**Background**

Holiday-makers and beginners want to take pictures from the air, but leave a camera drone at home if it fills a bag. We need a foldable camera quadcopter for the toy trade. It goes in a belt pouch, opens by hand and sends its picture to a phone. It is a cheap product and is sold with a separate hand controller.

**Goals**

- Folded, with nothing taken off, it fits a pouch of 155 x 120 x 60 mm.
- Take-off mass is 150 g.
- It flies for 15 minutes on a charge, at 3.7 V and about 20 W on average.
- Full thrust is at least 1.6 times the weight, to climb and to hold against a draught.
- The camera takes 1080p pictures. The pilot turns its view from level to straight down in at most 3 s.
- It holds its place indoors without satellite positioning.
- The user changes the battery without tools and can't insert it the wrong way round. It charges from an ordinary 5 V USB supply.

**Constraints**

- We sell 100,000 a year. Cost matters more than finish or long life.
- Beginners land badly: a 15 N blow on one foot must do no damage.
- It flies in dry weather, indoors and out. No wire may hang outside.
- Control and video use the licence-free 2.4 GHz band.
- We are a consumer-goods maker with our own moulding, printing, painting and assembly lines and a toolroom. Regional suppliers offer pressed, turned, milled, cast and headed metal parts, cut sheet and foam, circuit boards, cells, motors, cameras and standard fasteners.

# The design

### What fifteen minutes asks of the rotors

A lithium pouch of 3.7 V and 1,700 mAh holds 6.3 Wh. Using 80 % of it at 20 W gives 6.3 x 0.8 / 20 = 0.25 h, just the 15 minutes. There is nothing to spare, so the rotors must be large.

I size them for 171 g, which is what my estimate of the parts comes to. Four rotors of 118 mm have 0.0109 m² each and need 6.7 W of ideal power to hover. At 90 mm that rises by 118/90. The average would then be about 26 W and the flight under 12 minutes. So 118 mm stays.

### Getting 118 mm rotors into a pouch

A rigid propeller doesn't fit. Laid along the body on a folded front arm, it would reach 59 mm behind a motor that is already 116 mm from the nose, which makes 175 mm. Each rotor therefore has two blades on hinges, 10.5 mm apart on the motor's bell. They fold back over the arm, and spinning throws them straight.

Four arms on one level don't fit either. The pivots stand 72 mm apart along the body. Folded end to end, the arms could reach only about 26 mm to their motors, and the discs would overlap in flight. So the front arms lie 20.5 mm above the rear ones and fold over them. With its blades, a rear rotor reaches about 20 mm above its arm's underside, which sets that step. The arms can then be 76 and 78 mm long, and the front discs pass the hood's corner by nearly 5 mm.

The front arms have legs of 33 mm and the rear ones stubs of 12.5 mm. The rear arms must fold first, because the front legs sweep through their open place. The rear beam is offset 4.5 mm from its pivot, so that it lies parallel to the flank when folded.

### Motors on one cell

I choose bought outrunners of size 1403, 5,000 rpm/V, without gears. Brushed motors with gears would be cheaper, but would add brushes and teeth that wear.

A motor of this constant gives 60 / (2π x 5,000) = 1.9 mN m an ampere. A rotor is estimated to need 3.3 mN m at 8,000 rpm in hover, and 6.3 mN m at 11,000 rpm for 80 g of thrust. At 11,000 rpm the back-EMF is 2.2 V. The other 1.5 V drives 4 A through 0.24 ohm in each motor's circuit and 16 A through 0.033 ohm in the pack. That gives about 7 mN m after losses. The 0.8 N of thrust pulls the shaft's clip against the lower of two 681X bearings, a small load for them.

### Blades that pass over the arm

The blades are moulded in PA6-GF30, with a chord of up to 15.8 mm and a pitch from 16° down to 7°. A blade of 0.9 g, with its centre 29 mm out, pulls 35 N at 11,000 rpm. The eye has 4.7 mm² beside its hole, so it sees about 7 MPa. The trailing edges pass 2.8 mm above the arm's ridge, less the hinge's play.

Diagonal rotors share a hand. One dot or two on blade and arm tell the assembler which belongs where.

### A pivot that is stiff in flight

Each arm's barrel, 7.2 mm high, turns on a greased post of 5.6 mm. The post runs right through it into a collar of the shell above, and a 13 mm screw ties the two shells through it. A post held at one end only would put the whole arm's moment into its root.

End play is 0.1 mm and tilt about 0.7°, or 0.9 mm at the motor. An arm with its rotor weighs about 14.5 g, a third of the hovering thrust. From there on the arm lies still at the top of its play.

An acetal leaf, 1.15 mm thick on a span of 19 mm, drops into a notch at each end of the fold. Each notch lies 2° beyond its stop, so the leaf presses the arm against it. Riding on the barrel, the leaf is bent 0.7 mm: 6 x 1.15 x 0.7 / 19² = 1.3 % strain. I estimate 0.05 N m to release an arm, eight times the motor's reaction at full thrust.

### Shells and arms from the moulding shop

At 100,000 a year, moulding pays for nearly every plastic piece. ABS is cheap, glues well and can be welded. Walls are mostly 1.2 mm, and 1.0 mm in the belly cover and the pack.

The hull has a deck between the battery bay below and the main board above, and its nose needs a slide in the mould. The top shell closes it from above and the belly cover from below. The power button is a tongue of the roof, thinned to 0.95 mm at its tab, which saves a separate piece.

The arms are troughs, open below for the mould's core and the leads, and closed by a screwed strip. A closed tube would need a long side core.

### Turning the camera

The nose camera sits in a head between two cheeks. A fixed camera with a wide lens would lose detail in both views. A 2 g servo lies inside the head, with its output glued into the left cheek. If the head weighed 8 g, all of it at the face, 12.2 mm from the axis, it would ask 1 mN m; the servo is rated at 10. At 40°/s it covers 90° in 2.3 s. The lower of the two lenses is a dummy that balances the face.

A second camera looks down through the belly and, with a barometer under foam, serves to hold position.

### A battery that goes in one way

The pack slides in from the tail. A door in the belly would need a hinge and a catch of its own. Two runners under the pack key it: upside down, it stops at the mouth. Back to front, the grip ridges of its lid and latch stand in the way. A tongue between them is the latch. The pack carries its own protection, charger and USB socket. The cell lies on foam that gives as it swells. Its 16 A peak is 9.4 times its capacity, and it is rated for 15.

### Leads that fold with the arms

Three leads from each motor run in the arm's channel, held by a glued sleeve, and wind round the barrel above the detent. Folding takes up or frees about 9 mm. They end in keyed plugs on the main board. The board floats on four silicone grommets, and the two supply leads reach it in free loops. The head's leads leave through the right cheek's hollow trunnion. The receiver has a quarter-wave aerial, about 31 mm at 2.4 GHz.

### Assembly and repair

1. Motors, leads and covers go into the arms.
2. The hull takes the video board, lights, eye sockets and camera head.
3. The belly cover brings the rear arms.
4. The main board and front arms follow from above, and all leads are connected.
5. The top shell goes on, then the blades and the pack.

A blade changes with one screw. A front arm comes off once the top shell is open. A rear arm needs the belly cover off as well, because its post stands on that cover. The pack is welded and is replaced whole.

### Check against the brief

- **Folded size:** met, about 135 x 105 x 53 mm over the blades, against 155 x 120 x 60. It opens by hand, with about 0.7 N at each motor.
- **Mass 150 g:** missed, about 171 g by estimate. The cell alone is 35 g, and a smaller one would cost flight time. Taking 21 g out of the shells and arms would eat into the thin margin for the 15 N blow. Can you accept 171 g plus the arm catches named below, or must it come down before release?
- **15 minutes at 3.7 V and 20 W:** to be tested. The sum just closes at 171 g, with no reserve for wind or for the weight of the arm catches. With these it falls short, so as much weight must be saved elsewhere or the cell must hold more.
- **Thrust 1.6 times the weight:** to be tested; 4 x 80 / 171 = 1.9 by estimate.
- **1080p, level to straight down in 3 s:** met for the turn, 90 / 40 = 2.3 s. The camera gives 1080p; whether the Wi-Fi module passes that on to the phone must be settled with its supplier.
- **Holding its place indoors:** to be tested.
- **Battery change, keying and USB charging:** met. The mouth is 0.5 mm higher than the pack, too little for the runners' 1.6 mm or the lid ridge's 0.8. Forced in back to front, the pack makes no contact. A micro-USB socket stands on the pack's board, beside the blade socket. The pack is charged outside the craft and has no charge light.
- **15 N on a foot:** to be tested. I estimate 35 MPa at arm root and post, and yield near 20 N, so the margin is thin. The notch where the leads leave the root has still to be worked out; if it uses up the margin, the root needs thicker walls.
- **Dry use, no wire outside:** met; all leads run inside arms, shells and camera mount. The vents and the open motors keep out no rain.
- **2.4 GHz:** met by the choice of radios; range and radiated power are to be tested.
- **Cost:** not costed; quotes are needed before release, also for the cheaper brushed motors. The 32 tapping screws are the price of a craft that opens for repair.

A grave danger remains in the model that follows, and it can't be released with it. Only the detent holds an arm open, and about 0.7 N at the motor folds it, which in flight brings the craft down. Each arm needs a catch that locks it open until a finger frees it; its place at the pivot and its strength in a bad landing are to be worked out, and it adds weight.

The craft has no hardware stop button, and pulling the pack, the sure disconnect, puts a hand between turning rotors. So a stop key on the hand controller makes the firmware cut all four motors at once. If the firmware hangs, a watchdog resets the flight controller within 0.1 s. Pull-down resistors hold the motors' bridges off meanwhile, and the motors then wait for the pilot to start them again. Nothing guards the blades: what they do to a finger is to be tested, and guards added if they cut. What the craft does when its radio link drops must also be laid down.

design.py (build123d, millimetres) builds the pieces and their assembly, and ends with product, the parts list, where each made piece names the folder of its shop programs. Its other words: bodies: what moves as one, the first standing still; joins: how the copies of a body hold; joints: a tree, each at 0 in the pose drawn; stops: copies that meet at the end of a range; followers: pushed along until they touch; cables: drawn only; order: each copy with the way it comes from, and how far; show: about six seconds of the product at work; bends: pressed aside as the other moves; limbs: a latch, tab or flap that bends as part of its piece; yearly: how many are made in a year; spec: the ratings, loads, sizes and flows of such a product; drives: what moves each axis; tools: tool points with their payload; balances: it walks, flies, swims or balances. Part 1 of 3:

FILE: design.py
"""Folding camera quadcopter. The nose points to -y, and the craft's left side is +x."""
import math
from functools import cache

from build123d import *


# ---- Mouldings and screws in general
WALL, RIB = 1.2, 1.1
SLOPE, CORE_SLOPE = math.tan(math.radians(1)), math.tan(math.radians(0.6))  # draft of walls and of bores
SHUT_OFF = math.tan(math.radians(4))  # lean of the edges along which the halves of a mould meet
INSIDE_R = 0.6  # where two walls meet
GAP = 0.1
ARC = -1  # marks the middle point of an arc in an outline; a positive third number rounds that corner
SCREW_D, SCREW_HEAD_D, SCREW_HEAD_H = 1.7, 3.2, 1.4
PILOT_D, PILOT_DEPTH, CLEAR_D, COUNTERBORE_D = 1.35, 5, 1.9, 3.5
BOSS_D, CUP_D = 3.8, 5.6

# ---- Roof and top shell
ROOF_Z, ROOF_CREST_Y, ROOF_RADIUS = 51.1, -8, 720
ROOF_STATIONS = [(-82, 15.6, 0.27), (-15, 14.2, 0.33), (52, 12.7, 0.52)]  # y, half width between the facets, fall of the facets
DECK_Z, SKIRT_TOP_Z = 31.2, 52
FLANK = [(21.3, -16.8), (21.2, 15, ARC), (20.7, 45.5), (19.8, 47.9, ARC), (17.4, 49), (0, 49.4, ARC)]
SKIRT_FOOT = [(0, -79.6, ARC), (15.7, -77.4), (27.9, -65.2), (30.6, -27), *FLANK]
SKIRT_TOP = [(0, -79.2, ARC), (15.5, -77), (27.5, -65), (30.2, -27.1), (20.9, -17.1), (20.1, 15, ARC),
             (17, 40.6), (16.1, 42.5, ARC), (14, 43.5), (0, 44.4, ARC)]
FOLD_STOP_Y, FOLD_STOP_LEAN = -17.7, 0.9
STOP_RIB_X, STOP_LUG_H = 17.7, 3  # a rib behind each fold stop, and the lug on the deck that backs its foot
BAY_WALL_T, BAY_LEAD_SLOT = 0.9, (-35.4, 1.6, 42.4)  # the wall behind each front arm; y, width and top of the way for its leads
SEAM = [(-82, 43.7), (-27, 43.7), (FOLD_STOP_Y - FOLD_STOP_LEAN, 46.8)]  # y, z
BROW, BROW_END_Y = [(33, 43.4), (16.7, 46.6)], -22  # x, z: round the nose the seam runs just under the roof's edge
RECESS_Y, RECESS_TILT, RECESS_RISE = 20, 9, 3.2
RECESS_FLOOR, RECESS_RIM = (10.8, 19.8, 3), (14, 24.2, 5.5)  # half width, length, corner radius
CAP, CAP_EDGE_Z = [(19, 23.2), (27.3, 29.2, 0.8), (26, 43.4, 0.8), (19, 46.8)], 32.4
CAP_COVE = [(28, CAP_EDGE_Z), (22.4, 33.5, ARC), (19.4, 38)]  # x, z of the blend from the cap up into the flank
PANEL = [(8.4, -36.7, 3.6), (12.4, -20.9, 3.6)]
PANEL_T, PANEL_LEDGE, PANEL_GROOVE = 1.2, 1.2, 0.4
PANEL_OPENING, PANEL_RIB_L = (0, -28.8, 12.6, 10), 6  # x, y, width and length
BUTTON_Y, BUTTON_D, BUTTON_SLOT = -3.9, 7.5, 0.5
TAB_W, TAB_END_Y = 3.8, 2
TAB_T, TAB_RELIEF = 0.95, 1.5  # the roof is thinned from below under the tab and round its root
SYMBOL_D, SYMBOL_LINE, SYMBOL_DEPTH = 5.2, 0.6, 0.2
PLUNGER_Y, PLUNGER_D, PLUNGER_PLAY, BUTTON_PUSH = -6, 2, 0.25, 3.6
TAIL_VENT_X, TAIL_VENT = 12.8, (5.6, 3.2)
TAIL_LENS, TAIL_FLANGE = (12, 12), 1.2  # width and height of the tail light's window
SHELL_SCREWS, CROSS_BEAM_Y = [(22.8, -53.5), (13, 41)], -42.2
CUP_TOP_Z, SHELL_CLEAR_D = 38.7, 2.2  # the two front posts alone locate the top shell; its bosses stand flat on the cups

# ---- Hull
SPLIT_Z, FRONT_Y = 17, -53
HULL_TOP = [(19.3, FRONT_Y), (21.3, -50), *FLANK]
HULL_FOOT = [(19, FRONT_Y), (20.8, -50), (20.8, -16.8), (20.7, 15, ARC), (20.3, 45.3), (19.5, 47.6, ARC), (17.3, 48.6), (0, 49, ARC)]
CHIN_Z, FLOOR_Z, HOOD_TOP_Z = 31.5, 32.7, 46.8
HOOD_TOP = [(0, -79.2, ARC), (15.6, -77.1), (27.6, -65.1), (30.3, -27), (20.5, FOLD_STOP_Y)]
HOOD_FOOT = [(0, -71.9, ARC), (18.1, -71.3), (27.4, -62), (28.8, -27.6), (19.8, FOLD_STOP_Y)]
CHIN = [(-82, 42.7), (-68, 35.2), (-60, 34.7), (-49.5, CHIN_Z)]  # y, z of the hood's underside
EYE = [(17.4, 41, 2), (22.6, 36.8, 4), (26.3, 38, 1.4), (26.1, 43.75, 1.6), (17.4, 45.45, 2.2)]  # x, z of the window in the corner facet
EYE_BACK = [(19.4, 40.2, 2), (22.7, 37.5, 3.4), (25.9, 38.5, 1.4), (25.8, 43.6, 1.6), (19.4, 44.85, 2)]  # x, z of the socket's back
EYE_SINK, EYE_SEAT, EYE_WALL = 1, 2.2, 1.1  # the socket begins so far behind the facet, and lies in the window up to its seat
LAMP_AT, LAMP_D, LAMP_FLANGE = (22.8, -60.8, 41.4), 3, 1  # the foot of the lamp that looks ahead out of each eye
SHOULDER = [(17, 12.6), (31.4, 28.8, 3.5), (31.4, 45.6, 4), (27, 48.6, 4), (17, 48.6)]
SHOULDER_ROUND, SLOT_TOP_Z = 2.5, 24.6
BELLY_SCREWS = [(16.2, -30.6), (23.5, 45.2)]
BELLY_CUP_Z = 22
GUIDE_RIBS = (-21, -2, 12)
LEAD_WINDOW = (17.1, 32.9, 4.8, 9.4)  # x, y, width and length of the deck's way for a rear motor's plug
DECK_WINDOWS = [(-16.5, 27, 13), (12, 29, 28), (36.5, 14, 13)]  # y, width and length of each
BLADE_BAY = [(21.3, -17), (21.3, -34.8, 2.5), (26.5, -34.8), (32, -40.7), (32, -17)]  # the floor gives way to a folded rear blade
PIVOT_PAD = [(16, -46, 1), (27.4, -46, 1), (27.4, -31, 1), (16, -31, 1)]  # the floor is thicker round a front post
FLOOR_WINDOW = (-43, 19, 11)  # y, width and length of the way between the two front compartments

# ---- Belly cover
BELLY_EDGE_Z, KEEL_Z, BELLY_WALL = 14.6, 10, 1
KEEL = [(14.8, -52.6), (15.8, -50), (15.8, -16.8), (15.7, 15, ARC), (15.4, 43.3), (14.7, 45, ARC), (13, 45.8), (0, 46.2, ARC)]
RAIL_X, LIP_YS = 9.8, (-43, -11, 5)
LIP_X, LIP_W, LIP_T, LIP_H, LIP_PITCH = 19.5, 1.5, 0.9, 1.3, 7  # the lips that stand up inside the hull's wall
BELLY_VENTS, BELLY_VENT = (-6, -3, 0, 3, 6), (-8, 1.4, 24)  # x; y, width and length
DOWN_CAMERA_Y = -43
FENCE_Z = 26  # a fence keeps the rear leads' slack out of the battery bay
FORK_X = 18.6  # where the lower forks begin

# ---- Arms: x runs from the pivot to the motor, z from the beam's underside
FRONT_PIVOT, FRONT_ANGLE, FRONT_LENGTH, FRONT_FOLD = (24.3, -39.3, 33), -29.5, 76, 112.5
REAR_PIVOT, REAR_ANGLE, REAR_LENGTH, REAR_FOLD, DOG_LEG = (26, 32.4, 12.5), 31.5, 78, -121, 4.5
BEAM, CHANNEL = 4.6, 3.4  # half widths
BEAM_SIDE_Z, BEAM_RIDGE_Z, BEAM_DRAFT = 11.2, 12.1, 0.7
FRONT_ROOT_H, FRONT_HIP = 10.6, (14.5, 18)
REAR_ROOT, REAR_STEP, REAR_HIP, REAR_RIDGE = (4.7, 11.5), (21, 26), (18, 20), 2.2
# Each barrel turns on a greased post that runs through it into a collar of the shell above; a screw through the post ties the two shells.
# From a third of the hovering thrust on, the arm lies still at the upper end of its 0.7 degrees of play.
BARREL_H, POST_D, POST_PLAY, END_PLAY, LAND_D, COLLAR_D, COLLAR_DEPTH = 7.2, 5.6, 0.15, 0.1, 8.8, 8.2, 1.9
PIVOT_SCREW_L, PIVOT_GRIP, LEAD_IN = 13, 3.7, 0.3
TRACK_H, SPOOL_R = 3.4, 3.9  # the detent runs on the barrel's lower part, and the motor leads wind on the spool above it
FRONT_EXIT, FRONT_WEB = (5.2, 1.7), (6.5, 10, 24)  # x, y where the leads leave the channel; start, knee and end of the web beside them
REAR_EXIT, REAR_HEEL, REAR_GUSSET, LEAD_SLOT = 4.3, 2.5, 7.3, 1.6
MARK_D, MARK_H, MARK_PITCH, MARKS = 1.2, 0.25, 2, {"A": 1, "B": 2}  # dots that tell which blade goes on which arm
ARM_MARK_AT, BLADE_MARK_ROW = (15, 2.3, -0.5), 2  # before the motor, and aside on a front and a rear arm; the blade's are under it
POD_R, POD_H, SCOOP_R = 9.4, 9, 12
MOTOR_SEAT_Z, MOTOR_SCREW_Z = 6.2, 4.8
LEG_ANGLE, LEG_KNEE, LEG_BROW = -26, (13.6, 4.8), (8.5, 9)
LEG_TOP, LEG_FOOT = (6.2, 13.7, 4.8, 1.2), (8.4, 12.7, 2.9, 0.8)  # inner and outer radius, half width, chamfer
LEG_CORE_DEPTH, LEG_CAP_T = 28, 1
STUB_TOP, STUB_FOOT = (-2.7, 2.7, 3.3, 1.1), (-1.8, 1.8, 2.6, 0.8)
COVER_T, COVER_CUP_H, COVER_SCREWS = 1.2, 2.7, (31, 58)
CHANNEL_END, COVER_END = 6.4, 7.2  # before the motor; the slit between them drains the pod
REAR_THROAT = (20, 25)  # where the channel widens behind its thick-walled root
LEAD_D, LEAD_PITCH, LEAD_AT = 1, 1.05, (2.5, 5)  # the three motor leads pass the covers' bosses one above the other
SLEEVE_X, SLEEVE_WALL = (38, 51), 0.25

# ---- Detent leaf
LEAF_L, LEAF_T, LEAF_H, LEAF_SPAN = 20.6, 1.15, 3.6, 19
LEAF_STANDOFF, NOTCH_DEPTH, LEAF_PRELOAD, NOSE_W, NOSE_RAMP = 0.5, 0.45, 0.25, 0.3, 1
NOSE_FLANK = math.tan(math.radians(36))
NOTCH_LEAD = 2  # degrees by which each notch lies beyond its stop, so that the nose holds the arm against it

# ---- Motor, size 1403: z from the underside of its base
BELL_D, BELL_LOW, BELL_TOP, BELL_PLATE = 17.5, 3.1, 8.3, 0.9
RING_T, BELL_SPIGOT = 0.9, (0.4, 1)  # the bell's side is a steel ring; wall and length of the spigot that it sits on
BELL_WINDOW = [(0, 1.1, 1), (4.9, 6.2, 1), (0, 7.6, 6), (-4.9, 6.2, 1)]
BASE_D, BASE_T, BASE_PILOT, MOTOR_HOLES = 14.6, 2, (5.4, 0.8), 11
STATOR_D, STACK, SLOTS, POLES, TUBE_D, AIR_GAP = 14, (3, 5.8), 9, 12, 5.2, 0.25
SHAFT_D, BEARING_D, BEARING_W, BEARING_ZS = 1.5, 4, 2, (-0.8, 4.2)  # 681X bearings
CLIP_Z, CLIP_T, CLIP_GROOVE_D = -1.15, 0.3, 1.1

# ---- Blades: x runs from the hinge to the tip, z from its seat on the bell
BLADE_HINGE_R, EYE_D, EYE_H, BLADE_PLAY = 5.25, 5.4, 1.9, 0.15
BLADE_SEAT_D, BLADE_SEAT_H = 3.2, 1.1  # the bell's tapped pegs, over which the blades' eyes reach down to the bell
SHOULDER_D, THREAD_D, THREAD_L, BLADE_HEAD_D, BLADE_HEAD_H = 2.6, 2, 2.3, 5.6, 0.9
CROSS_L, CROSS_W, CROSS_DEPTH = 4, 0.6, 0.6
RUN_OUT = 0.4  # the bell's holes are opened this deep for the screws' plain neck
BLADE_ROWS = [  # x, chord, pitch angle, sweep, height of the middle, thickness
    (1.5, 3.4, 4, 0, 0.7, 1.7), (4.5, 6, 12, 0, 0.8, 1.7), (8, 11.2, 15.5, 0.3, 1.1, 1.5), (14, 15, 16, 1.1, 1.5, 1.4),
    (21, 15.8, 15.5, 1.7, 1.8, 1.3), (29, 14.6, 14, 1.9, 1.6, 1.2), (38, 12.4, 11, 1.8, 1.3, 1.1),
    (46, 9.8, 8.5, 1.3, 1.1, 1), (51, 7.2, 7.5, 0.9, 1, 0.9), (53.8, 4.6, 7, 0.5, 0.9, 0.8)]
BLADE_CAMBER, TRAILING_EDGE = 0.04, 0.25
TAIL_T, TAIL_BEVEL = 0.7, 1  # the section stays thick enough to fill up to the bevel of its trailing edge
NACA = ((0.2969, 0.5), (-0.126, 1), (-0.3516, 2), (0.2843, 3), (-0.1036, 4))  # factors and powers of the four-digit sections' thickness
# Diagonal rotors share a hand, without which the craft can't steer
ROTORS = {"front left": (38, "A", 0), "front right": (138, "B", 0), "rear left": (139, "B", -5), "rear right": (36, "A", 18)}  # hub's angle, hand, second blade's lag
BLADE_SWING = {"A": (-133, 130), "B": (-130, 133)}  # until it meets the other screw, or the other blade

# ---- Camera: the origin is on the tilt axis
TILT_AT = (0, -66.5, 20.4)
HEAD_R, HEAD_HALF, HEAD_ROUND, HEAD_WALL = 12.1, 11, 1.8, 1.1
HEAD_FRONT = [(0, HEAD_HALF, HEAD_R), (8, 10.8, 11.6), (11, 9.1, 10.8)]  # ahead of the axis, half width, half height
FACE_AHEAD = HEAD_FRONT[-1][0]
BEZEL, BEZEL_CORNER, BEZEL_RIM, BEZEL_BAR, BEZEL_T, BEZEL_PEG_X = (8.6, 10.4), 2.6, 1.1, 1.5, 1.2, 6.4
LENS_Z, LENS_D, LENS_L, MODULE_W, MODULE_T = 5.2, 5.4, 2.2, 8, 3.5
HEAD_SCREW_AT = (7.9, 7)
PLATE_GATE_AT, GATE_ROOM_D = (-5, 6), 2  # a hole in the head's face takes the stub of each lens plate's gate
SERVO_X, SERVO_Y, SERVO_HALF, SPLINE_D, SPLINE_FLATS = (-6.3, 8.7), (-3.2, 9.8), 3.1, 3.4, 2.6
CHEEK_X, CHEEK_R, CHEEK_CENTRE, CHEEK_ROUND = (11.3, 19.4), 8.8, (-0.8, -0.8), 2
CHEEK_SCREW_AT, CHEEK_BOSS_L = (15.3, 4.4), 9
TRUNNION_X, LEAD_SLIT, JOURNAL_D, BORE_D, LEAD_BORE_D = 9.7, 1.6, 6, 6.2, 3.6

# ---- Boards
BOARD_Z, BOARD_T, BOARD_HALF, BOARD_Y = 38, 1, 16.5, (-37, 35)
BOARD_HOLES, BOARD_HOLE_D = [(11.2, -28.7), (11.2, 30.7)], 3.4
GROMMET_D, GROMMET_LIP, LIP_FITTED, BOARD_FLOAT = 5, 1.2, 1, 0.4
EYELET_D, EYELET_WALL, EYELET_FLANGE_D = 2.5, 0.3, 4  # DIN 7340 A
SWITCH, SWITCH_H, SWITCH_STEM_D, SWITCH_TRAVEL = (4.2, 2.8, 1.4), 1.9, 1.8, 0.25
BAROMETER_AT, BAROMETER, FOAM = (7.5, 5), (2.5, 2, 1), (6, 6, 3)
MOTOR_SOCKET_X, MOTOR_SOCKET_YS, PIN_PITCH, PIN_HOLE_D = 15, {"front": -15.5, "rear": 17.5}, 2, 0.8
MOTOR_SOCKET, MOTOR_PLUG, MOTOR_PLUG_Z, PLUG_KEY, PLUG_GRIP = (3.6, 8, 4.4), (2.4, 6.8), (1, 5.4), 1.2, 0.04
SUPPLY_PADS, SUPPLY_HOLE_D = [(2.5, -34.4), (-2.5, -34.4)], 1.5
SOCKETS = {"video": (0, -23.7), "servo": (10.6, -2.5), "lights": (-10.8, -2.5)}
ANTENNA_AT = (5.5, 33)
LAMP_LEG = (3, 0.5, 4)  # the lamp's two legs lie on the light board
LIGHT_T, LIGHT_SCREW = 0.8, (14.5, -64.6)
LIGHT_Z = LAMP_AT[2] - LAMP_LEG[1] / 2 - LIGHT_T
LIGHT_BOARD = [(17.2, -67.5), (18.6, LAMP_AT[1] + GAP), (25.6, LAMP_AT[1] + GAP), (25.6, -56), (14, -56), (12, -58)]
LIGHT_PADS = [(-1.3, -66), (1.3, -66)]  # plus and minus, in the order of their socket's pins; their joints lie ahead of the video module's shield
VIDEO, VIDEO_Y, VIDEO_Z, VIDEO_SCREW = (20, 16, 0.8), -57, 37.7, (7.8, 5.8)
VIDEO_SOCKETS = {"leads": (5, 1.6, 6, 3, 3), "coax": (-5, 1.6, 5, 2.5, 1), "ribbon": (0, 6.3, 9, 3, 1)}  # x, y, width, length and height

# ---- Battery pack and its plug
PACK_HALF, PACK_Y, PACK_Z, PACK_WALL = 16.7, (-27.4, 55.4), (16.4, 29.6), 1
LID_Z = PACK_Z[1] - PACK_WALL
WELD_RIDGE_H, WELD_RIDGE_FOOT, WELD_RIDGE_TIP = 0.3, 0.5, 0.1  # the energy director of the lid's ultrasonic weld
NOSE_CHAMFER, MOUTH_CHAMFER, GRIP_RIDGE = 0.7, 0.5, (1.6, 0.8)
# The latch is a tongue under the closed floor. Two runners guard it, guide the pack between the rails, and keep it out if it is upside down.
LATCH_HALF, LATCH_ROOT_Y, LATCH_END_Y, LATCH_Z, LATCH_T = 6.8, 26, 54.6, 12.6, (2, 1.2)
LATCH_BARB, LATCH_PLAY, CATCH_Y, LATCH_LIFT = 1.2, 0.3, 45.6, 4.5
RUNNER_X, RUNNER_NOSE_H = (7.9, 8.9), 1.6
# The cell lies in foam behind a bulkhead, with room to grow by a tenth
BULKHEAD_Y, LEAD_NOTCH = -8.3, 2.6
CELL, PAD, PAD_X, END_PAD, PAD_CORNER = (30, 58, 9.2), (5, 50, 3), 11, (21, 8, 2.5), 1
CELL_BAY = (BULKHEAD_Y + PACK_WALL, PACK_Y[1] - PACK_WALL)
CELL_Y = sum(CELL_BAY) / 2
THERMISTOR, THERMISTOR_AT, THERMISTOR_PADS = (3, 6, 0.5), (4.5, 4), [(8.4, -10.4), (6.6, -10.4)]
PACK_BOARD, PACK_BOARD_Y, PACK_BOARD_Z = (30.4, 17.6, 0.8), -17.3, 20.3
CELL_PADS = [(12.2, -11.1), (-12.2, -11.1)]
USB_X, USB_NOTCH = 10.4, 8.2
USB_SOCKET, USB_MOUTH = (7.5, 5, 2.5), (6.9, 1.9, 4)  # width, length and height; width, height and depth of its mouth
SOCKET, CONTACT_X, CONTACT = (9.6, 6.5, 4.5), 2.5, (0.6, 5, 3)
PLUG, PLUG_Z, PLUG_NECK = (12, 5), (14, CHIN_Z - 0.2), (9, 4, 2.3)
PLUG_Y = PACK_Y[0] - PLUG[1] / 2
CONTACT_Z = PACK_BOARD_Z + PACK_BOARD[2] + SOCKET[2] / 2


# ---- Outlines and plain bodies
def both(points):
    """Points of the left side, and their twins on the right."""
    return [*points, *[(-p[0], *p[1:]) for p in reversed(points) if p[0]]]


def box(x0, x1, y0, y1, radius=0):
    return [(x0, y0, radius), (x1, y0, radius), (x1, y1, radius), (x0, y1, radius)]


def patch(x, y, width, length, radius=0):
    return box(x - width / 2, x + width / 2, y - length / 2, y + length / 2, radius)


def octagon(x0, x1, half, chamfer, radius=0):
    corners = [(x0 + chamfer, -half), (x1 - chamfer, -half), (x1, chamfer - half), (x1, half - chamfer),
               (x1 - chamfer, half), (x0 + chamfer, half), (x0, half - chamfer), (x0, chamfer - half)]
    return [(*corner, radius) for corner in corners]


def turned(points, angle, at=(0, 0)):
    c, s = math.cos(math.radians(angle)), math.sin(math.radians(angle))
    return [(at[0] + c * p[0] - s * p[1], at[1] + s * p[0] + c * p[1], *p[2:]) for p in points]


def round_end(radius, start, end):
    """Three arcs about the origin, counter-clockwise between two angles."""
    return [turned([(radius, 0, ARC * (k % 2))], start + (end - start) * k / 6)[0] for k in range(7)]


def corners_of(points):
    """Each corner with the directions to its two neighbours, and its mark."""
    for before, here, after in zip(points[-1:] + points[:-1], points, points[1:] + points[:1]):
        corner = Vector(here[:2])
        yield corner, (Vector(before[:2]) - corner).normalized(), (Vector(after[:2]) - corner).normalized(), (*here, 0)[2]


def inset(points, by):
    """A counter-clockwise outline with every side moved inward."""
    moved = []
    for corner, back, ahead, mark in corners_of(points):
        first, second = Vector(back.Y, -back.X), Vector(-ahead.Y, ahead.X)
        spot = corner + (first + second) * (by / (1 + first.dot(second)))
        moved.append((spot.X, spot.Y, max(mark - by, 0.15) if mark > 0 else mark))
    return moved


def outline(points, plane=Plane.XY):
    nodes = []
    for corner, back, ahead, mark in corners_of(points):
        if mark > 0:
            half = math.radians(back.get_angle(ahead)) / 2
            run, sag = mark / math.tan(half), mark / math.sin(half) - mark
            nodes += [(corner + back * run, False), (corner + (back + ahead).normalized() * sag, True), (corner + ahead * run, False)]
        else:
            nodes.append((corner, mark == ARC))
    with BuildSketch(plane) as sketch:
        with BuildLine():
            for (start, on_arc), (middle, is_arc), (end, _) in zip(nodes, nodes[1:] + nodes[:1], nodes[2:] + nodes[:2]):
                if is_arc:
                    ThreePointArc(start, middle, end)
                elif not on_arc:
                    Line(start, middle)
        make_face()
    return sketch.sketch


def lofted(*levels, plane=Plane.XY, smooth=False):
    """A solid through outlines, each given with its height."""
    with BuildPart() as solid:
        loft([outline(points, plane.offset(height)) for height, points in levels], ruled=not smooth)
    return solid.part


def prism(points, start, end, plane=Plane.XY):
    with BuildPart() as solid:
        extrude(outline(points, plane.offset(start)), end - start, dir=plane.z_dir)
    return solid.part


def drafted(points, tip, root, plane=Plane.XY, slope=SLOPE):
    """A rib or pocket of this outline at its tip, which widens toward its root."""
    return lofted((tip, points), (root, inset(points, -slope * abs(root - tip))), plane=plane)


def posts(places, d, tip, root, plane=Plane.XY, slope=SLOPE):
    """Round posts or core pins of diameter d at the tip, which widen toward the root."""
    grown = d / 2 + slope * abs(root - tip)
    with BuildPart() as solid:
        with BuildSketch(Plane.XZ, mode=Mode.PRIVATE) as section:
            Polygon((0, tip), (d / 2, tip), (grown, root), (0, root), align=None)
        post = revolve(section.sketch, Axis.Z, mode=Mode.PRIVATE)
        with Locations(*[plane.location * Pos(*place[:2]) for place in places]):
            add(post)
    return solid.part


def holes(places, d, start, end, plane=Plane.XY):
    return posts(places, d, start, end, plane, 0)


def pilots(places, mouth, bottom, plane=Plane.XY):
    """Cored holes for thread-forming screws."""
    return posts(places, PILOT_D - 0.05, bottom, mouth, plane, CORE_SLOPE)


def across(profile, reach=45):
    """A side view (y, z) drawn through the whole body."""
    return prism(profile, -reach, reach, Plane.YZ)


def sideways(profile, reach=30):
    """An arm's side view (x, z) drawn through its whole width."""
    return prism(profile, -reach, reach, Plane.XZ)


def turned_part(profile):
    """A round part from its (radius, z) outline."""
    with BuildPart() as solid:
        revolve(outline(profile, Plane.XZ), Axis.Z)
    return solid.part


def eased(room, chosen, radius=INSIDE_R):
    """A hollow with those edges rounded whose middles are chosen."""
    with BuildPart() as rounded:
        add(room)
        fillet([edge for edge in rounded.edges() if chosen(edge @ 0.5)], radius)
    return rounded.part


def with_twin(part):
    with BuildPart() as pair:
        add(part)
        mirror(about=Plane.YZ)
    return pair.part


def mirrored(part, about):
    with BuildPart() as twin:
        mirror(part, about=about)
    return twin.part


CENTRE = [(0, 0)]
AHEAD = Plane.XZ  # its heights run toward the nose


# ---- Top shell
def roof_z(y):
    return ROOF_Z - (y - ROOF_CREST_Y) ** 2 / (2 * ROOF_RADIUS)


@cache
def under_roof(drop=0):
    """All that lies under the arched roof and its two facets."""
    levels = []
    for y, half, fall in ROOF_STATIONS:
        top = roof_z(y) - drop
        levels.append((-y, both([(36, 20), (36, top - fall * (36 - half)), (half, top)])))
    return lofted(*levels, plane=AHEAD, smooth=True)


def tail_recess(drop=0):
    floor = Plane(origin=(0, RECESS_Y, roof_z(RECESS_Y) - drop), x_dir=(1, 0, 0), z_dir=Vector(0, 0, 1).rotate(Axis.X, -RECESS_TILT))
    floor_edge, rim = [both([(half + drop / 2, -5), (half + drop / 2, length + drop / 2, radius)]) for half, length, radius in (RECESS_FLOOR, RECESS_RIM)]
    return lofted((0, floor_edge), (RECESS_RISE, rim), plane=floor)


@cache
def top_body(wall=0):
    """The top shell's outer body, or the room that lies this far inside it."""
    with BuildPart() as body:
        add(lofted((DECK_Z - wall / 10, inset(both(SKIRT_FOOT), wall)), (SKIRT_TOP_Z, inset(both(SKIRT_TOP), wall))))
        add(under_roof(wall), mode=Mode.INTERSECT)
        if wall == WALL:
            fillet([edge for edge in body.edges() if (edge @ 0.5).Y > 0 and (edge @ 0.5).Z > DECK_Z + TAIL_LENS[1] + 1], INSIDE_R)
        add(tail_recess(wall), mode=Mode.SUBTRACT)
    return body.part


def under_seam(reach=45):
    """The hull's share of the hood, with the openings of the front arms."""
    with BuildPart() as share:
        add(across([(-2 * reach, SEAM[0][1]), *SEAM[1:], (FOLD_STOP_Y, DECK_Z), (FOLD_STOP_Y, 0), (-2 * reach, 0)], reach))
        add(prism(both(BROW), -BROW_END_Y, 2 * reach, AHEAD))
    return share.part


def over_seam(reach=45):
    with BuildPart() as share:
        add(prism(box(-reach, reach, -2 * reach, SEAM[1][0]), SEAM[0][1], 2 * reach))
        add(prism(both(BROW), -BROW_END_Y, 2 * reach, AHEAD), mode=Mode.SUBTRACT)
    return share.part


POST_H = BARREL_H + END_PLAY + COLLAR_DEPTH
FRONT_LAND, REAR_LAND = FRONT_PIVOT, (*REAR_PIVOT[:2], REAR_PIVOT[2] + REAR_ROOT[0])
PIVOT_SEAT = POST_H + PIVOT_GRIP - PIVOT_SCREW_L  # of the screw's head, above the land


def post_r(height):
    return POST_D / 2 - CORE_SLOPE * height


def pivot_post(land, foot_z):
    """The post of a left arm, with the land on which its barrel turns."""
    foot, root, tip = foot_z - land[2], LEAD_IN / 2, POST_H - LEAD_IN
    with BuildPart() as post:
        with Locations(land):
            add(turned_part([(0, foot), (LAND_D / 2, foot), (LAND_D / 2, 0), (post_r(0) + root, 0), (post_r(root), root), (post_r(tip), tip),
                             (post_r(tip) - LEAD_IN, POST_H), (0, POST_H)]))
    return post.part


def pivot_screw_hole(land):
    with BuildPart() as hole:
        add(holes([land], COUNTERBORE_D, land[2] - 3, land[2] + PIVOT_SEAT))
        add(posts([land], CLEAR_D - GAP, land[2] + POST_H + 1, land[2] + PIVOT_SEAT, slope=CORE_SLOPE))
    return hole.part


def collar_z(land):
    return land[2] + BARREL_H + END_PLAY


def collar_socket(land):
    """The seat of the post's tip, and the pilot of its screw."""
    face, tip = BARREL_H + END_PLAY, land[2] + POST_H
    mouth, floor = post_r(face) + POST_PLAY / 2, post_r(POST_H) + POST_PLAY / 2
    with BuildPart() as socket:
        with Locations(land):
            add(turned_part([(0, face), (mouth + LEAD_IN / 2, face), (mouth, face + LEAD_IN / 2), (floor, POST_H), (0, POST_H)]))
        add(pilots([land], tip, tip + PIVOT_GRIP + 0.5))
    return socket.part


def leaf_x(pivot):
    return pivot[0] - BEAM - LEAF_STANDOFF - LEAF_T / 2


def leaf_posts(land, root_z):
    """Two slotted posts that hold the ends of a detent leaf."""
    x, (_, y, z) = leaf_x(land), land
    back = x - LEAF_T / 2
    with BuildPart() as pair:
        for way in (1, -1):
            add(drafted(patch(x - 0.25, y + way * (LEAF_SPAN / 2 + 0.9), 3.6, 1.8), z + LEAF_H, root_z))
        add(prism(box(back, back + LEAF_T + 0.2, y - LEAF_L / 2 - GAP, y + LEAF_L / 2 + GAP), z, z + LEAF_H), mode=Mode.SUBTRACT)
    return pair.part


def leaf_keepers(land, root_z, ends=(1, -1)):
    """Ribs that keep the ends of a detent leaf down in their slots."""
    with BuildPart() as pair:
        for way in ends:
            add(drafted(patch(leaf_x(land), land[1] + way * (LEAF_L - WALL) / 2, 2, WALL), land[2] + LEAF_H + 0.3, root_z))
    return pair.part


def brace(pivot, boss, tip, root):
    """A rib from a pivot's collar to a screw boss."""
    angle = math.degrees(math.atan2(boss[1] - pivot[1], boss[0] - pivot[0]))
    return drafted(turned(box(COLLAR_D / 2 - 0.8, math.dist(pivot[:2], boss) - 1.2, -RIB / 2, RIB / 2), angle, pivot), tip, root)


PANEL_SEAT_Z = roof_z(PANEL[0][1]) - PANEL_T
PANEL_UNDER_Z = PANEL_SEAT_Z - WALL
PLUNGER_Z = BOARD_Z + BOARD_T + SWITCH_H + PLUNGER_PLAY


def panel_opening():
    return patch(*PANEL_OPENING, 1)


def keyhole(grow, end_y=TAB_END_Y):
    """The outline of the power button with its tab."""
    r, half = BUTTON_D / 2 + grow, TAB_W / 2 + grow
    return both([(0, BUTTON_Y - r), (r, BUTTON_Y, ARC), (half, BUTTON_Y + math.sqrt(r * r - half * half)), (half, end_y)])


def button_cuts():
    """The slot that frees the power button on all sides but the rear, the relief under its tab, and its symbol."""
    relief = box(-TAB_W / 2 - TAB_RELIEF, TAB_W / 2 + TAB_RELIEF, BUTTON_Y + SYMBOL_D / 2, TAB_END_Y + TAB_RELIEF, 1)
    with BuildPart() as slot:
        add(prism(keyhole(BUTTON_SLOT), ROOF_Z - 2, SKIRT_TOP_Z))
        add(prism(keyhole(0, TAB_END_Y + 1), ROOF_Z - 2, SKIRT_TOP_Z), mode=Mode.SUBTRACT)
    with BuildPart() as cuts:
        add(slot.part)
        add(drafted(relief, roof_z(TAB_END_Y) - TAB_T, ROOF_Z - 2, slope=1))
        with BuildSketch(Plane.XY.offset(roof_z(BUTTON_Y) - SYMBOL_DEPTH)):
            with Locations((0, BUTTON_Y)):
                Circle(SYMBOL_D / 2)
                Circle(SYMBOL_D / 2 - SYMBOL_LINE, mode=Mode.SUBTRACT)
                Rectangle(4.4 * SYMBOL_LINE, SYMBOL_D, align=(Align.CENTER, Align.MIN), mode=Mode.SUBTRACT)
            with Locations((0, BUTTON_Y + SYMBOL_D / 4)):
                Rectangle(SYMBOL_LINE, SYMBOL_D / 2)
        extrude(amount=1)
    return cuts.part


def bay_wall():
    """It shuts the left front arm's bay off from the boards, keeps the detent leaf down, and straddles the motor leads."""
    (slot_y, slot_w, slot_z), over_leaf = BAY_LEAD_SLOT, FRONT_LAND[2] + LEAF_H + 0.3
    x, behind_leaf, end = leaf_x(FRONT_LAND), FRONT_LAND[1] + LEAF_L / 2 + 1.3, FOLD_STOP_Y + 1
    plan, flare = box(x - BAY_WALL_T / 2, x + BAY_WALL_T / 2, CROSS_BEAM_Y - 2, end + 1), SHUT_OFF * (slot_z - over_leaf)
    with BuildPart() as wall:
        add(lofted((FLOOR_Z, plan), (ROOF_Z, inset(plan, -CORE_SLOPE * (ROOF_Z - FLOOR_Z)))))
        add(across([(CROSS_BEAM_Y, over_leaf), (slot_y - slot_w / 2 - flare, over_leaf), (slot_y - slot_w / 2, slot_z, 0.6), (slot_y + slot_w / 2, slot_z, 0.6),
                    (slot_y + slot_w / 2 + flare, over_leaf), (behind_leaf, over_leaf), (behind_leaf + GAP, FLOOR_Z + GAP), (end, FLOOR_Z + GAP),
                    (end, ROOF_Z), (CROSS_BEAM_Y - 0.3, ROOF_Z)]), mode=Mode.INTERSECT)
    return wall.part


def tail_plane():
    """The inside of the tail wall, from the middle of its rim: y runs up the wall and z outward."""
    foot, top = Vector(0, FLANK[-1][1], DECK_Z), Vector(0, SKIRT_TOP[-1][1], SKIRT_TOP_Z)
    return Plane(origin=foot - Vector(0, WALL + GAP, 0), x_dir=(-1, 0, 0), z_dir=(top - foot).cross(Vector(1, 0, 0)))


def tail_window(grow=0, foot=-2):
    half, height = TAIL_LENS[0] / 2 + grow, TAIL_LENS[1] + grow
    return both([(half + 0.6, foot), (half - 0.4, height, 1)])


def tail_openings():
    """Two vents, and the window of the tail light."""
    with BuildPart() as openings:
        add(with_twin(drafted(patch(TAIL_VENT_X, FLANK[-1][1] - 1, TAIL_VENT[0], 5), DECK_Z + TAIL_VENT[1], DECK_Z - 1, slope=SHUT_OFF)))
        add(prism(tail_window(), -1, 3, tail_plane()))
    return openings.part


@cache
def make_tail_lens():
    """Its flange is glued to the inside of the tail wall."""
    with BuildPart() as lens:
        add(prism(tail_window(-GAP, 0.4), 0, WALL))
        add(prism(tail_window(TAIL_FLANGE, 0.4), -1, 0))
        add(prism(tail_window(-WALL, 0.4 + WALL), -1, 0), mode=Mode.SUBTRACT)
    return lens.part


@cache
def make_top_shell():
    screws, boss_z, rib_z = both(SHELL_SCREWS), CUP_TOP_Z, collar_z(FRONT_LAND) + 1
    with BuildPart() as inside:
        add(posts(screws, BOSS_D, boss_z, ROOF_Z))
        add(posts(both([FRONT_LAND]), COLLAR_D, collar_z(FRONT_LAND), ROOF_Z))
        add(with_twin(brace(FRONT_PIVOT, SHELL_SCREWS[0], rib_z, ROOF_Z)))
        # a cross beam from pivot to pivot, in which the front arms' moments cancel
        add(drafted(patch(0, CROSS_BEAM_Y, 2 * (FRONT_PIVOT[0] - 1.6), RIB), rib_z, ROOF_Z))
        # ribs behind the edges that stop the folded front arms
        add(with_twin(drafted(box(STOP_RIB_X, 20.3, FOLD_STOP_Y + 0.4, FOLD_STOP_Y + 0.4 + RIB), DECK_Z + GAP, ROOF_Z)))
        add(with_twin(leaf_keepers(FRONT_LAND, ROOF_Z, ends=[-1])))
        add(with_twin(bay_wall()))
        add(prism(inset(both(PANEL), -PANEL_LEDGE), PANEL_UNDER_Z, ROOF_Z))
        add(under_roof(WALL / 2), mode=Mode.INTERSECT)
        add(tail_recess(WALL / 2), mode=Mode.SUBTRACT)
    with BuildPart() as cap:
        add(lofted((DECK_Z, CAP), (CAP_EDGE_Z - 0.1, CAP), (CAP_COVE[-1][1], [(18, 30), (26, 34, 0.8), (25, 40, 0.8), (18, 43)])))
        add(prism([(17, DECK_Z - 1), (CAP_COVE[0][0], DECK_Z - 1), *CAP_COVE, (17, CAP_COVE[-1][1])], -60, 0, AHEAD), mode=Mode.INTERSECT)
    with BuildPart() as shell:
        add(top_body())
        add(with_twin(cap.part))  # the caps that run out over the rear shoulders
        add(top_body(WALL), mode=Mode.SUBTRACT)
        add(under_seam(), mode=Mode.SUBTRACT)
        add(inside.part)
        add(pilots(screws, boss_z, boss_z + PILOT_DEPTH), mode=Mode.SUBTRACT)
        add(with_twin(collar_socket(FRONT_LAND)), mode=Mode.SUBTRACT)
        # seat of the roof panel
        add(prism(both(PANEL), PANEL_SEAT_Z, SKIRT_TOP_Z), mode=Mode.SUBTRACT)
        add(prism(panel_opening(), PANEL_UNDER_Z - 1, SKIRT_TOP_Z), mode=Mode.SUBTRACT)
        # the power button is a tongue of the roof, whose plunger presses the switch
        add(button_cuts(), mode=Mode.SUBTRACT)
        add(posts([(0, PLUNGER_Y)], PLUNGER_D, PLUNGER_Z, ROOF_Z - WALL / 2, slope=CORE_SLOPE))
        add(tail_openings(), mode=Mode.SUBTRACT)
    return shell.part


@cache
def make_roof_panel():
    """It is glued on its ledge; two ribs centre it in the opening."""
    _, y, width, _ = PANEL_OPENING
    with BuildPart() as panel:
        add(prism(inset(both(PANEL), PANEL_GROOVE), PANEL_SEAT_Z, SKIRT_TOP_Z))
        add(under_roof(), mode=Mode.INTERSECT)
        add(with_twin(prism(patch((width - RIB) / 2 - GAP, y, RIB, PANEL_RIB_L), PANEL_SEAT_Z - 1, PANEL_SEAT_Z)))
    return panel.part


# ---- Hull
def over_chin(rise=0):
    return across([*[(y, z + rise) for y, z in CHIN], (60, CHIN_Z + rise), (60, 70), (CHIN[0][0], 70)])


@cache
def hood_body(wall=0):
    """The hood from its underside up, or the room that lies this far inside it."""
    with BuildPart() as hood:
        add(lofted((CHIN_Z, inset(both(HOOD_FOOT), wall * 1.05)), (HOOD_TOP_Z + wall / 10, inset(both(HOOD_TOP), wall * 1.05))))
        add(over_chin(wall), mode=Mode.INTERSECT)
    return hood.part


SHOULDER_PARTING_Z = DECK_Z - SHOULDER_ROUND
SHOULDER_FOOT = inset(SHOULDER, 0.4)


@cache
def shoulder_body():
    with BuildPart() as shoulder:
        add(prism(SHOULDER, SHOULDER_PARTING_Z - 1, DECK_Z))
        fillet([edge for edge in shoulder.edges().group_by(Axis.Z)[-1] if edge.center().X > SHOULDER[0][0] + 1], SHOULDER_ROUND - 0.1)
        split(bisect_by=Plane.XY.offset(SHOULDER_PARTING_Z))
        add(lofted((SPLIT_Z, SHOULDER_FOOT), (SHOULDER_PARTING_Z, SHOULDER)))
    return shoulder.part


def shoulder_room():
    return lofted((SPLIT_Z - 1, inset(SHOULDER, 1.45)), (DECK_Z - 2.2, inset(SHOULDER, 1.7)), (DECK_Z - WALL, inset(SHOULDER, 2.6)))


def front_swing():
    """Where the left front arm swings; its forward edge is the stop."""
    start, end = turned([(0, -BEAM), (20, -BEAM)], FRONT_ANGLE, FRONT_PIVOT)
    return [start, end, (end[0], -10), (15, -10), (15, start[1])]


def rear_swing():
    """Where the left rear arm swings; its two ends are the stops."""
    opened = turned([(20, DOG_LEG + BEAM), (2, DOG_LEG + BEAM)], REAR_ANGLE, REAR_PIVOT)
    folded = turned([(5, DOG_LEG - BEAM), (25, DOG_LEG - BEAM)], REAR_ANGLE + REAR_FOLD, REAR_PIVOT)
    return [folded[1], (opened[0][0], folded[1][1]), *opened, folded[0]]


def eye_plane(behind=0):
    """The left corner facet of the hood, from its upper front corner; or that plane, moved so far toward the tail."""
    corner, along = Vector(*HOOD_TOP[1], HOOD_TOP_Z), Vector(HOOD_TOP[2]) - Vector(HOOD_TOP[1])
    return Plane(origin=corner + Vector(0, behind), x_dir=along, z_dir=along.cross(corner - Vector(*HOOD_FOOT[1], CHIN_Z)))


def eye_section(by, behind):
    """The eye's outline on such a plane, with every side moved inward."""
    plane = eye_plane(behind)
    spots = [(plane.to_local_coords(plane.intersect(Axis((x, 0, z), (0, 1, 0)))), radius) for x, z, radius in inset(EYE, by)]
    return outline([(spot.X, spot.Y, radius) for spot, radius in spots], plane)


def eye_opening(ahead=1):
    """The window tapers toward the tail, so that the socket seats in it."""
    with BuildPart() as window:
        loft([eye_section(SLOPE * behind, behind) for behind in (-ahead, EYE_SEAT + 0.2)], ruled=True)
    return window.part


def eye_funnel(wall=0):
    """The socket's outer body, or the room that lies this far inside it."""
    back = outline(inset(EYE_BACK, wall), AHEAD.offset(LAMP_FLANGE - LAMP_AT[1] + wall))
    with BuildPart() as funnel:
        loft([eye_section(wall + GAP / 2, EYE_SINK - wall / 10), eye_section(wall + GAP, EYE_SEAT), back], ruled=True)
    return funnel.part


def cheek_window():
    """The way behind the right cheek; its slit lets the leads in from below with their plugs on."""
    x, z = -CHEEK_SCREW_AT[0], TILT_AT[2]
    with BuildPart() as window:
        add(prism(patch(x, z, 4, 3, 0.6), -FRONT_Y - 1.5, -FRONT_Y + 1, AHEAD))
        add(prism(box(x - LEAD_SLIT / 2, x + LEAD_SLIT / 2, SPLIT_Z - 1, z), -FRONT_Y - 1.5, -FRONT_Y + 2.5, AHEAD))
    return window.part


def mouth_chamfer(z, way, edge_y):
    """The lead-in on the upper (way 1) or lower (way -1) edge of the battery bay's mouth."""
    start, run = edge_y - 2 * MOUTH_CHAMFER, 2.4 * MOUTH_CHAMFER + 0.4
    return across([(start - 1, z - way / 2), (start + run, z + way * run / 2), (start + run, z - way / 2)], PACK_HALF + GAP)


CHEEK_BOSSES = both([(CHEEK_SCREW_AT[0], TILT_AT[2] + CHEEK_SCREW_AT[1])])
BOARD_POST_Z, EYELET_L = BOARD_Z - LIP_FITTED, BOARD_T + 2 * LIP_FITTED
LIGHT_PILOT_Z, VIDEO_PILOT_Z = LIGHT_Z - 4.2, VIDEO_Z - 4.7
VIDEO_SCREWS = both([(VIDEO_SCREW[0], VIDEO_Y + VIDEO_SCREW[1])])

@cache
def make_hull():
    screws = both(SHELL_SCREWS)
    seat_z = CUP_TOP_Z - WALL
    step_y = PACK_Y[0] + 0.2
    with BuildPart() as lower_room:
        add(lofted((SPLIT_Z - 1, inset(both(HULL_FOOT), 1.05)), (FLOOR_Z + 2, inset(both(HULL_FOOT), 1.3))))
        add(across([*CHIN, (step_y - 0.1, CHIN_Z), (step_y, DECK_Z - WALL), (60, DECK_Z - WALL), (60, 0), (CHIN[0][0], 0)]), mode=Mode.INTERSECT)
        fillet([edge for edge in lower_room.edges() if (m := edge @ 0.5).Z > DECK_Z - WALL - GAP and abs(m.X) > PACK_HALF + 2 and HULL_FOOT[1][1] + 1 < m.Y < 44], INSIDE_R)
        add(with_twin(shoulder_room()))
    with BuildPart() as stop_rib:
        add(drafted(turned(box(3.2, 10, -BEAM - WALL - 0.3, -BEAM + 0.5), FRONT_ANGLE, FRONT_PIVOT), FRONT_PIVOT[2] + BARREL_H + 1, CHIN_Z))
        add(brace(FRONT_PIVOT, SHELL_SCREWS[0], CUP_TOP_Z - GAP, CHIN_Z))
        add(hood_body(WALL / 2), mode=Mode.INTERSECT)
    with BuildPart() as hood_posts:
        add(posts(both(SHELL_SCREWS[:1]), CUP_D, CUP_TOP_Z, CHIN_Z))
        add(posts(both([LIGHT_SCREW]), BOSS_D, LIGHT_Z, CHIN_Z))
        add(posts(VIDEO_SCREWS, BOSS_D, VIDEO_Z, CHIN_Z))
        add(over_chin(WALL / 2), mode=Mode.INTERSECT)
    with BuildPart() as hull:
        # outer body
        add(lofted((SPLIT_Z, both(HULL_FOOT)), (DECK_Z, both(HULL_TOP))))
        add(prism(both([*HULL_TOP[:2], (HULL_TOP[2][0], FOLD_STOP_Y)]), DECK_Z, CHIN[2][1]))
        add(hood_body())
        add(with_twin(shoulder_body()))
        # hollow it from above and from below, which leaves the deck
        add(eased(hood_body(WALL), lambda middle: middle.Z < CHIN[1][1] + WALL and abs(middle.X) > 25 and HOOD_FOOT[2][1] < middle.Y < -30), mode=Mode.SUBTRACT)
        add(over_seam(), mode=Mode.SUBTRACT)
        add(prism(box(-35, 35, FRONT_PIVOT[1], 0), FLOOR_Z, 60), mode=Mode.SUBTRACT)
        add(prism(box(-18.5, 18.5, step_y + WALL, -10), DECK_Z, FLOOR_Z), mode=Mode.SUBTRACT)
        add(lower_room.part, mode=Mode.SUBTRACT)
        # front arm pivots, each with a braced rib as its stop
        add(with_twin(stop_rib.part))
        add(with_twin(lofted((FLOOR_Z, front_swing()), (HOOD_TOP_Z, inset(front_swing(), -SHUT_OFF * (HOOD_TOP_Z - FLOOR_Z))))), mode=Mode.SUBTRACT)
        add(with_twin(prism(PIVOT_PAD, FLOOR_Z - 0.5, FRONT_LAND[2] - GAP)))
        add(with_twin(prism(BLADE_BAY, DECK_Z, FRONT_LAND[2])), mode=Mode.SUBTRACT)
        add(with_twin(pivot_post(FRONT_LAND, FLOOR_Z - 0.5)))
        add(with_twin(pivot_screw_hole(FRONT_LAND)), mode=Mode.SUBTRACT)
        add(with_twin(leaf_posts(FRONT_LAND, FLOOR_Z - 0.3)))
        add(with_twin(drafted(box(STOP_RIB_X - 2.1, STOP_RIB_X - 0.07, FOLD_STOP_Y - 1, FOLD_STOP_Y + 3), DECK_Z + STOP_LUG_H, DECK_Z - 0.5)))
        # rear arm pivots
        add(with_twin(lofted((SPLIT_Z - 1, inset(rear_swing(), -0.1)), (SLOT_TOP_Z, rear_swing()))), mode=Mode.SUBTRACT)
        add(posts(both([REAR_LAND]), COLLAR_D, collar_z(REAR_LAND), DECK_Z - 0.6))
        add(with_twin(brace(REAR_PIVOT, BELLY_SCREWS[1], SLOT_TOP_Z + 0.2, DECK_Z - 0.6)))
        add(with_twin(collar_socket(REAR_LAND)), mode=Mode.SUBTRACT)
        add(with_twin(leaf_keepers(REAR_LAND, DECK_Z - 0.6)))
        # battery bay: guide ribs, the mouth in the tail and the window for the plug
        for y in GUIDE_RIBS:
            add(with_twin(drafted(box(PACK_HALF + 0.4, 20.2, y - RIB / 2, y + RIB / 2), SPLIT_Z + 2.5, DECK_Z - 0.6)))
        add(drafted(box(-PACK_HALF - 0.2, PACK_HALF + 0.2, 44, 55), DECK_Z - WALL, SPLIT_Z - 1), mode=Mode.SUBTRACT)
        add(mouth_chamfer(DECK_Z - WALL, 1, HULL_TOP[-2][1]), mode=Mode.SUBTRACT)
        add(prism(patch(0, PLUG_Y, PLUG_NECK[0] + 0.2, PLUG_NECK[1] + 0.2), CHIN_Z - 1, FLOOR_Z + 1), mode=Mode.SUBTRACT)
        # ways for leads and cooling air
        add(with_twin(prism(patch(*LEAD_WINDOW, 1), DECK_Z - 2, DECK_Z + 1)), mode=Mode.SUBTRACT)
        add(prism(patch(0, *FLOOR_WINDOW, 2), CHIN_Z - 1, FLOOR_Z + 1), mode=Mode.SUBTRACT)
        for window in DECK_WINDOWS:
            add(prism(patch(0, *window, 3), DECK_Z - 2, DECK_Z + 1), mode=Mode.SUBTRACT)
        # a post catches the main board when the button is pressed hard
        add(posts([(0, PLUNGER_Y)], 3, BOARD_Z - BOARD_FLOAT, DECK_Z - 0.5))
        # cups for the top shell's screws
        add(hood_posts.part)
        add(posts(both(SHELL_SCREWS[1:]), CUP_D, CUP_TOP_Z, DECK_Z - 0.5))
        add(posts(screws, COUNTERBORE_D, seat_z, DECK_Z - 2), mode=Mode.SUBTRACT)
        add(holes(screws, SHELL_CLEAR_D, seat_z, CUP_TOP_Z), mode=Mode.SUBTRACT)
        # posts of the boards
        add(posts(both(BOARD_HOLES), BOSS_D + 0.4, BOARD_POST_Z, CHIN_Z + 0.1))
        add(posts(both(BOARD_HOLES[1:]), BOSS_D + 0.5, CHIN_Z + 0.2, DECK_Z - 0.5))
        add(pilots(both(BOARD_HOLES), BOARD_POST_Z, BOARD_POST_Z - 4.3), mode=Mode.SUBTRACT)
        add(pilots(both([LIGHT_SCREW]), LIGHT_Z, LIGHT_PILOT_Z), mode=Mode.SUBTRACT)
        add(pilots(VIDEO_SCREWS, VIDEO_Z, VIDEO_PILOT_Z), mode=Mode.SUBTRACT)
        # bosses for the belly cover's screws
        add(with_twin(drafted(patch(BELLY_SCREWS[1][0], BELLY_SCREWS[1][1] + 1.3, BOSS_D - 0.3, 2.6), SPLIT_Z, DECK_Z - 1.5)))
        for place, tip, root in zip(BELLY_SCREWS, (BELLY_CUP_Z, SPLIT_Z), (CHIN_Z + 0.5, DECK_Z - 0.6)):
            add(posts(both([place]), BOSS_D, tip, root))
            add(pilots(both([place]), tip, tip + PILOT_DEPTH), mode=Mode.SUBTRACT)
        # bosses, keys and the lead window for the camera's cheeks
        add(posts(CHEEK_BOSSES, BOSS_D, CHEEK_BOSS_L - FRONT_Y, -FRONT_Y - 0.5, AHEAD))
        add(pilots(CHEEK_BOSSES, CHEEK_BOSS_L - FRONT_Y, CHEEK_BOSS_L - FRONT_Y - PILOT_DEPTH, AHEAD), mode=Mode.SUBTRACT)
        add(with_twin(prism(box(CHEEK_X[0] + WALL + GAP, CHEEK_X[1] - WALL - GAP, FRONT_Y - 2, FRONT_Y + 0.5), SPLIT_Z, SPLIT_Z + WALL)))
        add(cheek_window(), mode=Mode.SUBTRACT)
        add(with_twin(eye_opening()), mode=Mode.SUBTRACT)
    return hull.part


@cache
def make_eye_socket_left():
    """A deep funnel behind the window's rim; the lamp stands through its back."""
    x, y, z = LAMP_AT
    with BuildPart() as socket:
        add(eye_funnel())
        add(eye_funnel(EYE_WALL), mode=Mode.SUBTRACT)
        add(holes([(x, z)], LAMP_D + 0.2, -y, LAMP_FLANGE + EYE_WALL + GAP - y, AHEAD), mode=Mode.SUBTRACT)
    return socket.part


@cache
def make_eye_socket_right():
    return mirrored(make_eye_socket_left(), Plane.YZ)


# ---- Belly cover, mostly
@cache
def belly_room(wall):
    return lofted((KEEL_Z + wall, inset(both(KEEL), wall * 0.9)), (BELLY_EDGE_Z + wall, inset(both(HULL_FOOT), wall)),
                  (SPLIT_Z + 0.5, inset(both(HULL_FOOT), wall - 0.02)))


KEEL_FLOOR_Z = KEEL_Z + BELLY_WALL
RAIL_Z = PACK_Z[0] - GAP
DOWN_CAMERA_Z = KEEL_Z + LENS_L + GAP
SILL_Z, KEYWAY_HALF = LATCH_Z - 0.15, RAIL_X - RIB / 2 - GAP


def keyway():
    return drafted(box(-KEYWAY_HALF, KEYWAY_HALF, 44, 80), SILL_Z, SPLIT_Z + 1, slope=SHUT_OFF)


def rail():
    """The left rail under the pack, rounded into the floor."""
    tip, root, foot = RIB / 2, RIB / 2 + SLOPE * (RAIL_Z - KEEL_FLOOR_Z), RIB + INSIDE_R
    section = both([(foot, KEEL_Z), (foot, KEEL_FLOOR_Z), (root, KEEL_FLOOR_Z, INSIDE_R), (tip, RAIL_Z)])
    with BuildPart() as rib:
        add(prism(turned(section, 0, (RAIL_X, 0)), -48, -PACK_Y[0], AHEAD))
        add(drafted(box(RAIL_X - foot, RAIL_X + foot, PACK_Y[0] + 1, 48), RAIL_Z, KEEL_Z), mode=Mode.INTERSECT)
    return rib.part


def lip(y):
    """A left lip: two ribs on the wall, whose tips stand over the rim."""
    top, wall_x = SPLIT_Z + LIP_H, HULL_FOOT[1][0] - BELLY_WALL / 2
    with BuildPart() as ribs:
        for rib_y in (y - LIP_PITCH / 2, y + LIP_PITCH / 2):
            add(drafted(box(LIP_X - LIP_W, wall_x, rib_y - LIP_T / 2, rib_y + LIP_T / 2), top, KEEL_Z))
        add(drafted(box(LIP_X + SLOPE * LIP_H, wall_x + 1, y - LIP_PITCH, y + LIP_PITCH), SPLIT_Z, top), mode=Mode.SUBTRACT)
    return ribs.part


@cache
def make_belly_cover():
    front_screws, rear_screws = both(BELLY_SCREWS[:1]), both(BELLY_SCREWS[1:])
    with BuildPart() as inside:
        add(with_twin(rail()))
        for y in LIP_YS:
            add(with_twin(lip(y)))
        add(with_twin(leaf_posts(REAR_LAND, KEEL_Z)))
        add(with_twin(drafted(patch(PACK_HALF + 1.05, REAR_PIVOT[1], 1, LEAF_L + 1), FENCE_Z, KEEL_Z)))
        add(with_twin(prism(patch(FORK_X, REAR_PIVOT[1], RIB, LEAF_L), KEEL_Z, SPLIT_Z)))  # it joins each fence to its fork
        add(posts(front_screws, CUP_D, BELLY_CUP_Z, KEEL_Z))
        add(drafted(patch(0, DOWN_CAMERA_Y, MODULE_W + 2.6, MODULE_W + 2.6), DOWN_CAMERA_Z + 1.4, KEEL_Z))
        add(prism(box(-RAIL_X, RAIL_X, CATCH_Y - 0.5, 48.6), KEEL_Z, SILL_Z + 0.5))
        # pedestal of the battery plug
        add(drafted(patch(0, PLUG_Y, PLUG[0] + 2.6, PLUG[1] + 2.6), PLUG_Z[0] + 2, KEEL_Z))
        with BuildPart(mode=Mode.INTERSECT):
            add(belly_room(WALL / 2))
            add(prism(box(-30, 30, FRONT_Y, 47), SPLIT_Z - 1, 30))
    with BuildPart() as belly:
        add(lofted((KEEL_Z, both(KEEL)), (BELLY_EDGE_Z, inset(both(HULL_FOOT), 0.05)), (SPLIT_Z, both(HULL_FOOT))))
        add(eased(belly_room(BELLY_WALL), lambda middle: middle.Z < KEEL_FLOOR_Z + GAP), mode=Mode.SUBTRACT)
        # lower forks of the rear arms
        with BuildPart():
            add(with_twin(prism(SHOULDER_FOOT, BELLY_EDGE_Z, SPLIT_Z)))
            add(prism(box(-FORK_X, FORK_X, 0, 60), 0, 30), mode=Mode.SUBTRACT)
        add(with_twin(pivot_post(REAR_LAND, SPLIT_Z - 0.5)))
        add(with_twin(pivot_screw_hole(REAR_LAND)), mode=Mode.SUBTRACT)
        add(inside.part)
        add(prism(box(-PACK_HALF - 0.3, PACK_HALF + 0.3, 44, 55), RAIL_Z, SPLIT_Z + 1), mode=Mode.SUBTRACT)
        add(mouth_chamfer(RAIL_Z, -1, HULL_FOOT[-2][1]), mode=Mode.SUBTRACT)
        # the keyway for the pack's runners, and the sill that its latch catches
        add(keyway(), mode=Mode.SUBTRACT)
        add(prism(box(-LATCH_HALF - 0.6, LATCH_HALF + 0.6, CATCH_Y - 4, CATCH_Y), KEEL_FLOOR_Z, SPLIT_Z), mode=Mode.SUBTRACT)
        add(prism(patch(0, PLUG_Y, PLUG[0] + 0.2, PLUG[1] + 0.2), PLUG_Z[0], 30), mode=Mode.SUBTRACT)
        add(drafted(patch(0, PLUG_Y, PLUG[0] - 1.4, PLUG[1] - 0.4), KEEL_FLOOR_Z, PLUG_Z[0] + 0.1), mode=Mode.SUBTRACT)
        add(prism(patch(0, DOWN_CAMERA_Y, MODULE_W + 0.2, MODULE_W + 0.2), DOWN_CAMERA_Z, SPLIT_Z), mode=Mode.SUBTRACT)
        add(holes([(0, DOWN_CAMERA_Y)], LENS_D + 0.2, KEEL_Z, DOWN_CAMERA_Z), mode=Mode.SUBTRACT)
        # ways for the driver to the top shell's screws
        add(posts(both(SHELL_SCREWS[1:]), COUNTERBORE_D + 0.2, KEEL_Z, SPLIT_Z), mode=Mode.SUBTRACT)
        add(posts(front_screws, COUNTERBORE_D, BELLY_CUP_Z - WALL, KEEL_Z - 1), mode=Mode.SUBTRACT)
        add(holes(front_screws + rear_screws, CLEAR_D, BELLY_EDGE_Z - 1, 30), mode=Mode.SUBTRACT)
        add(holes(rear_screws, COUNTERBORE_D, BELLY_EDGE_Z - 1, SPLIT_Z - WALL), mode=Mode.SUBTRACT)
        with BuildSketch(Plane.XY.offset(KEEL_Z)):
            with Locations(*[(x, BELLY_VENT[0]) for x in BELLY_VENTS]):
                SlotOverall(BELLY_VENT[2], BELLY_VENT[1], rotation=90)
        extrude(amount=WALL, mode=Mode.SUBTRACT)
    return belly.part


# ---- Arms
def pod_body(x, y):
    return posts([(x, y)], 2 * POD_R - 0.2, POD_H, 0)


def channel_end(length, z):
    """The channel opens into the pod through a flat that leans, for the halves of the mould meet on it."""
    return length - CHANNEL_END - SHUT_OFF * (z + 1), z
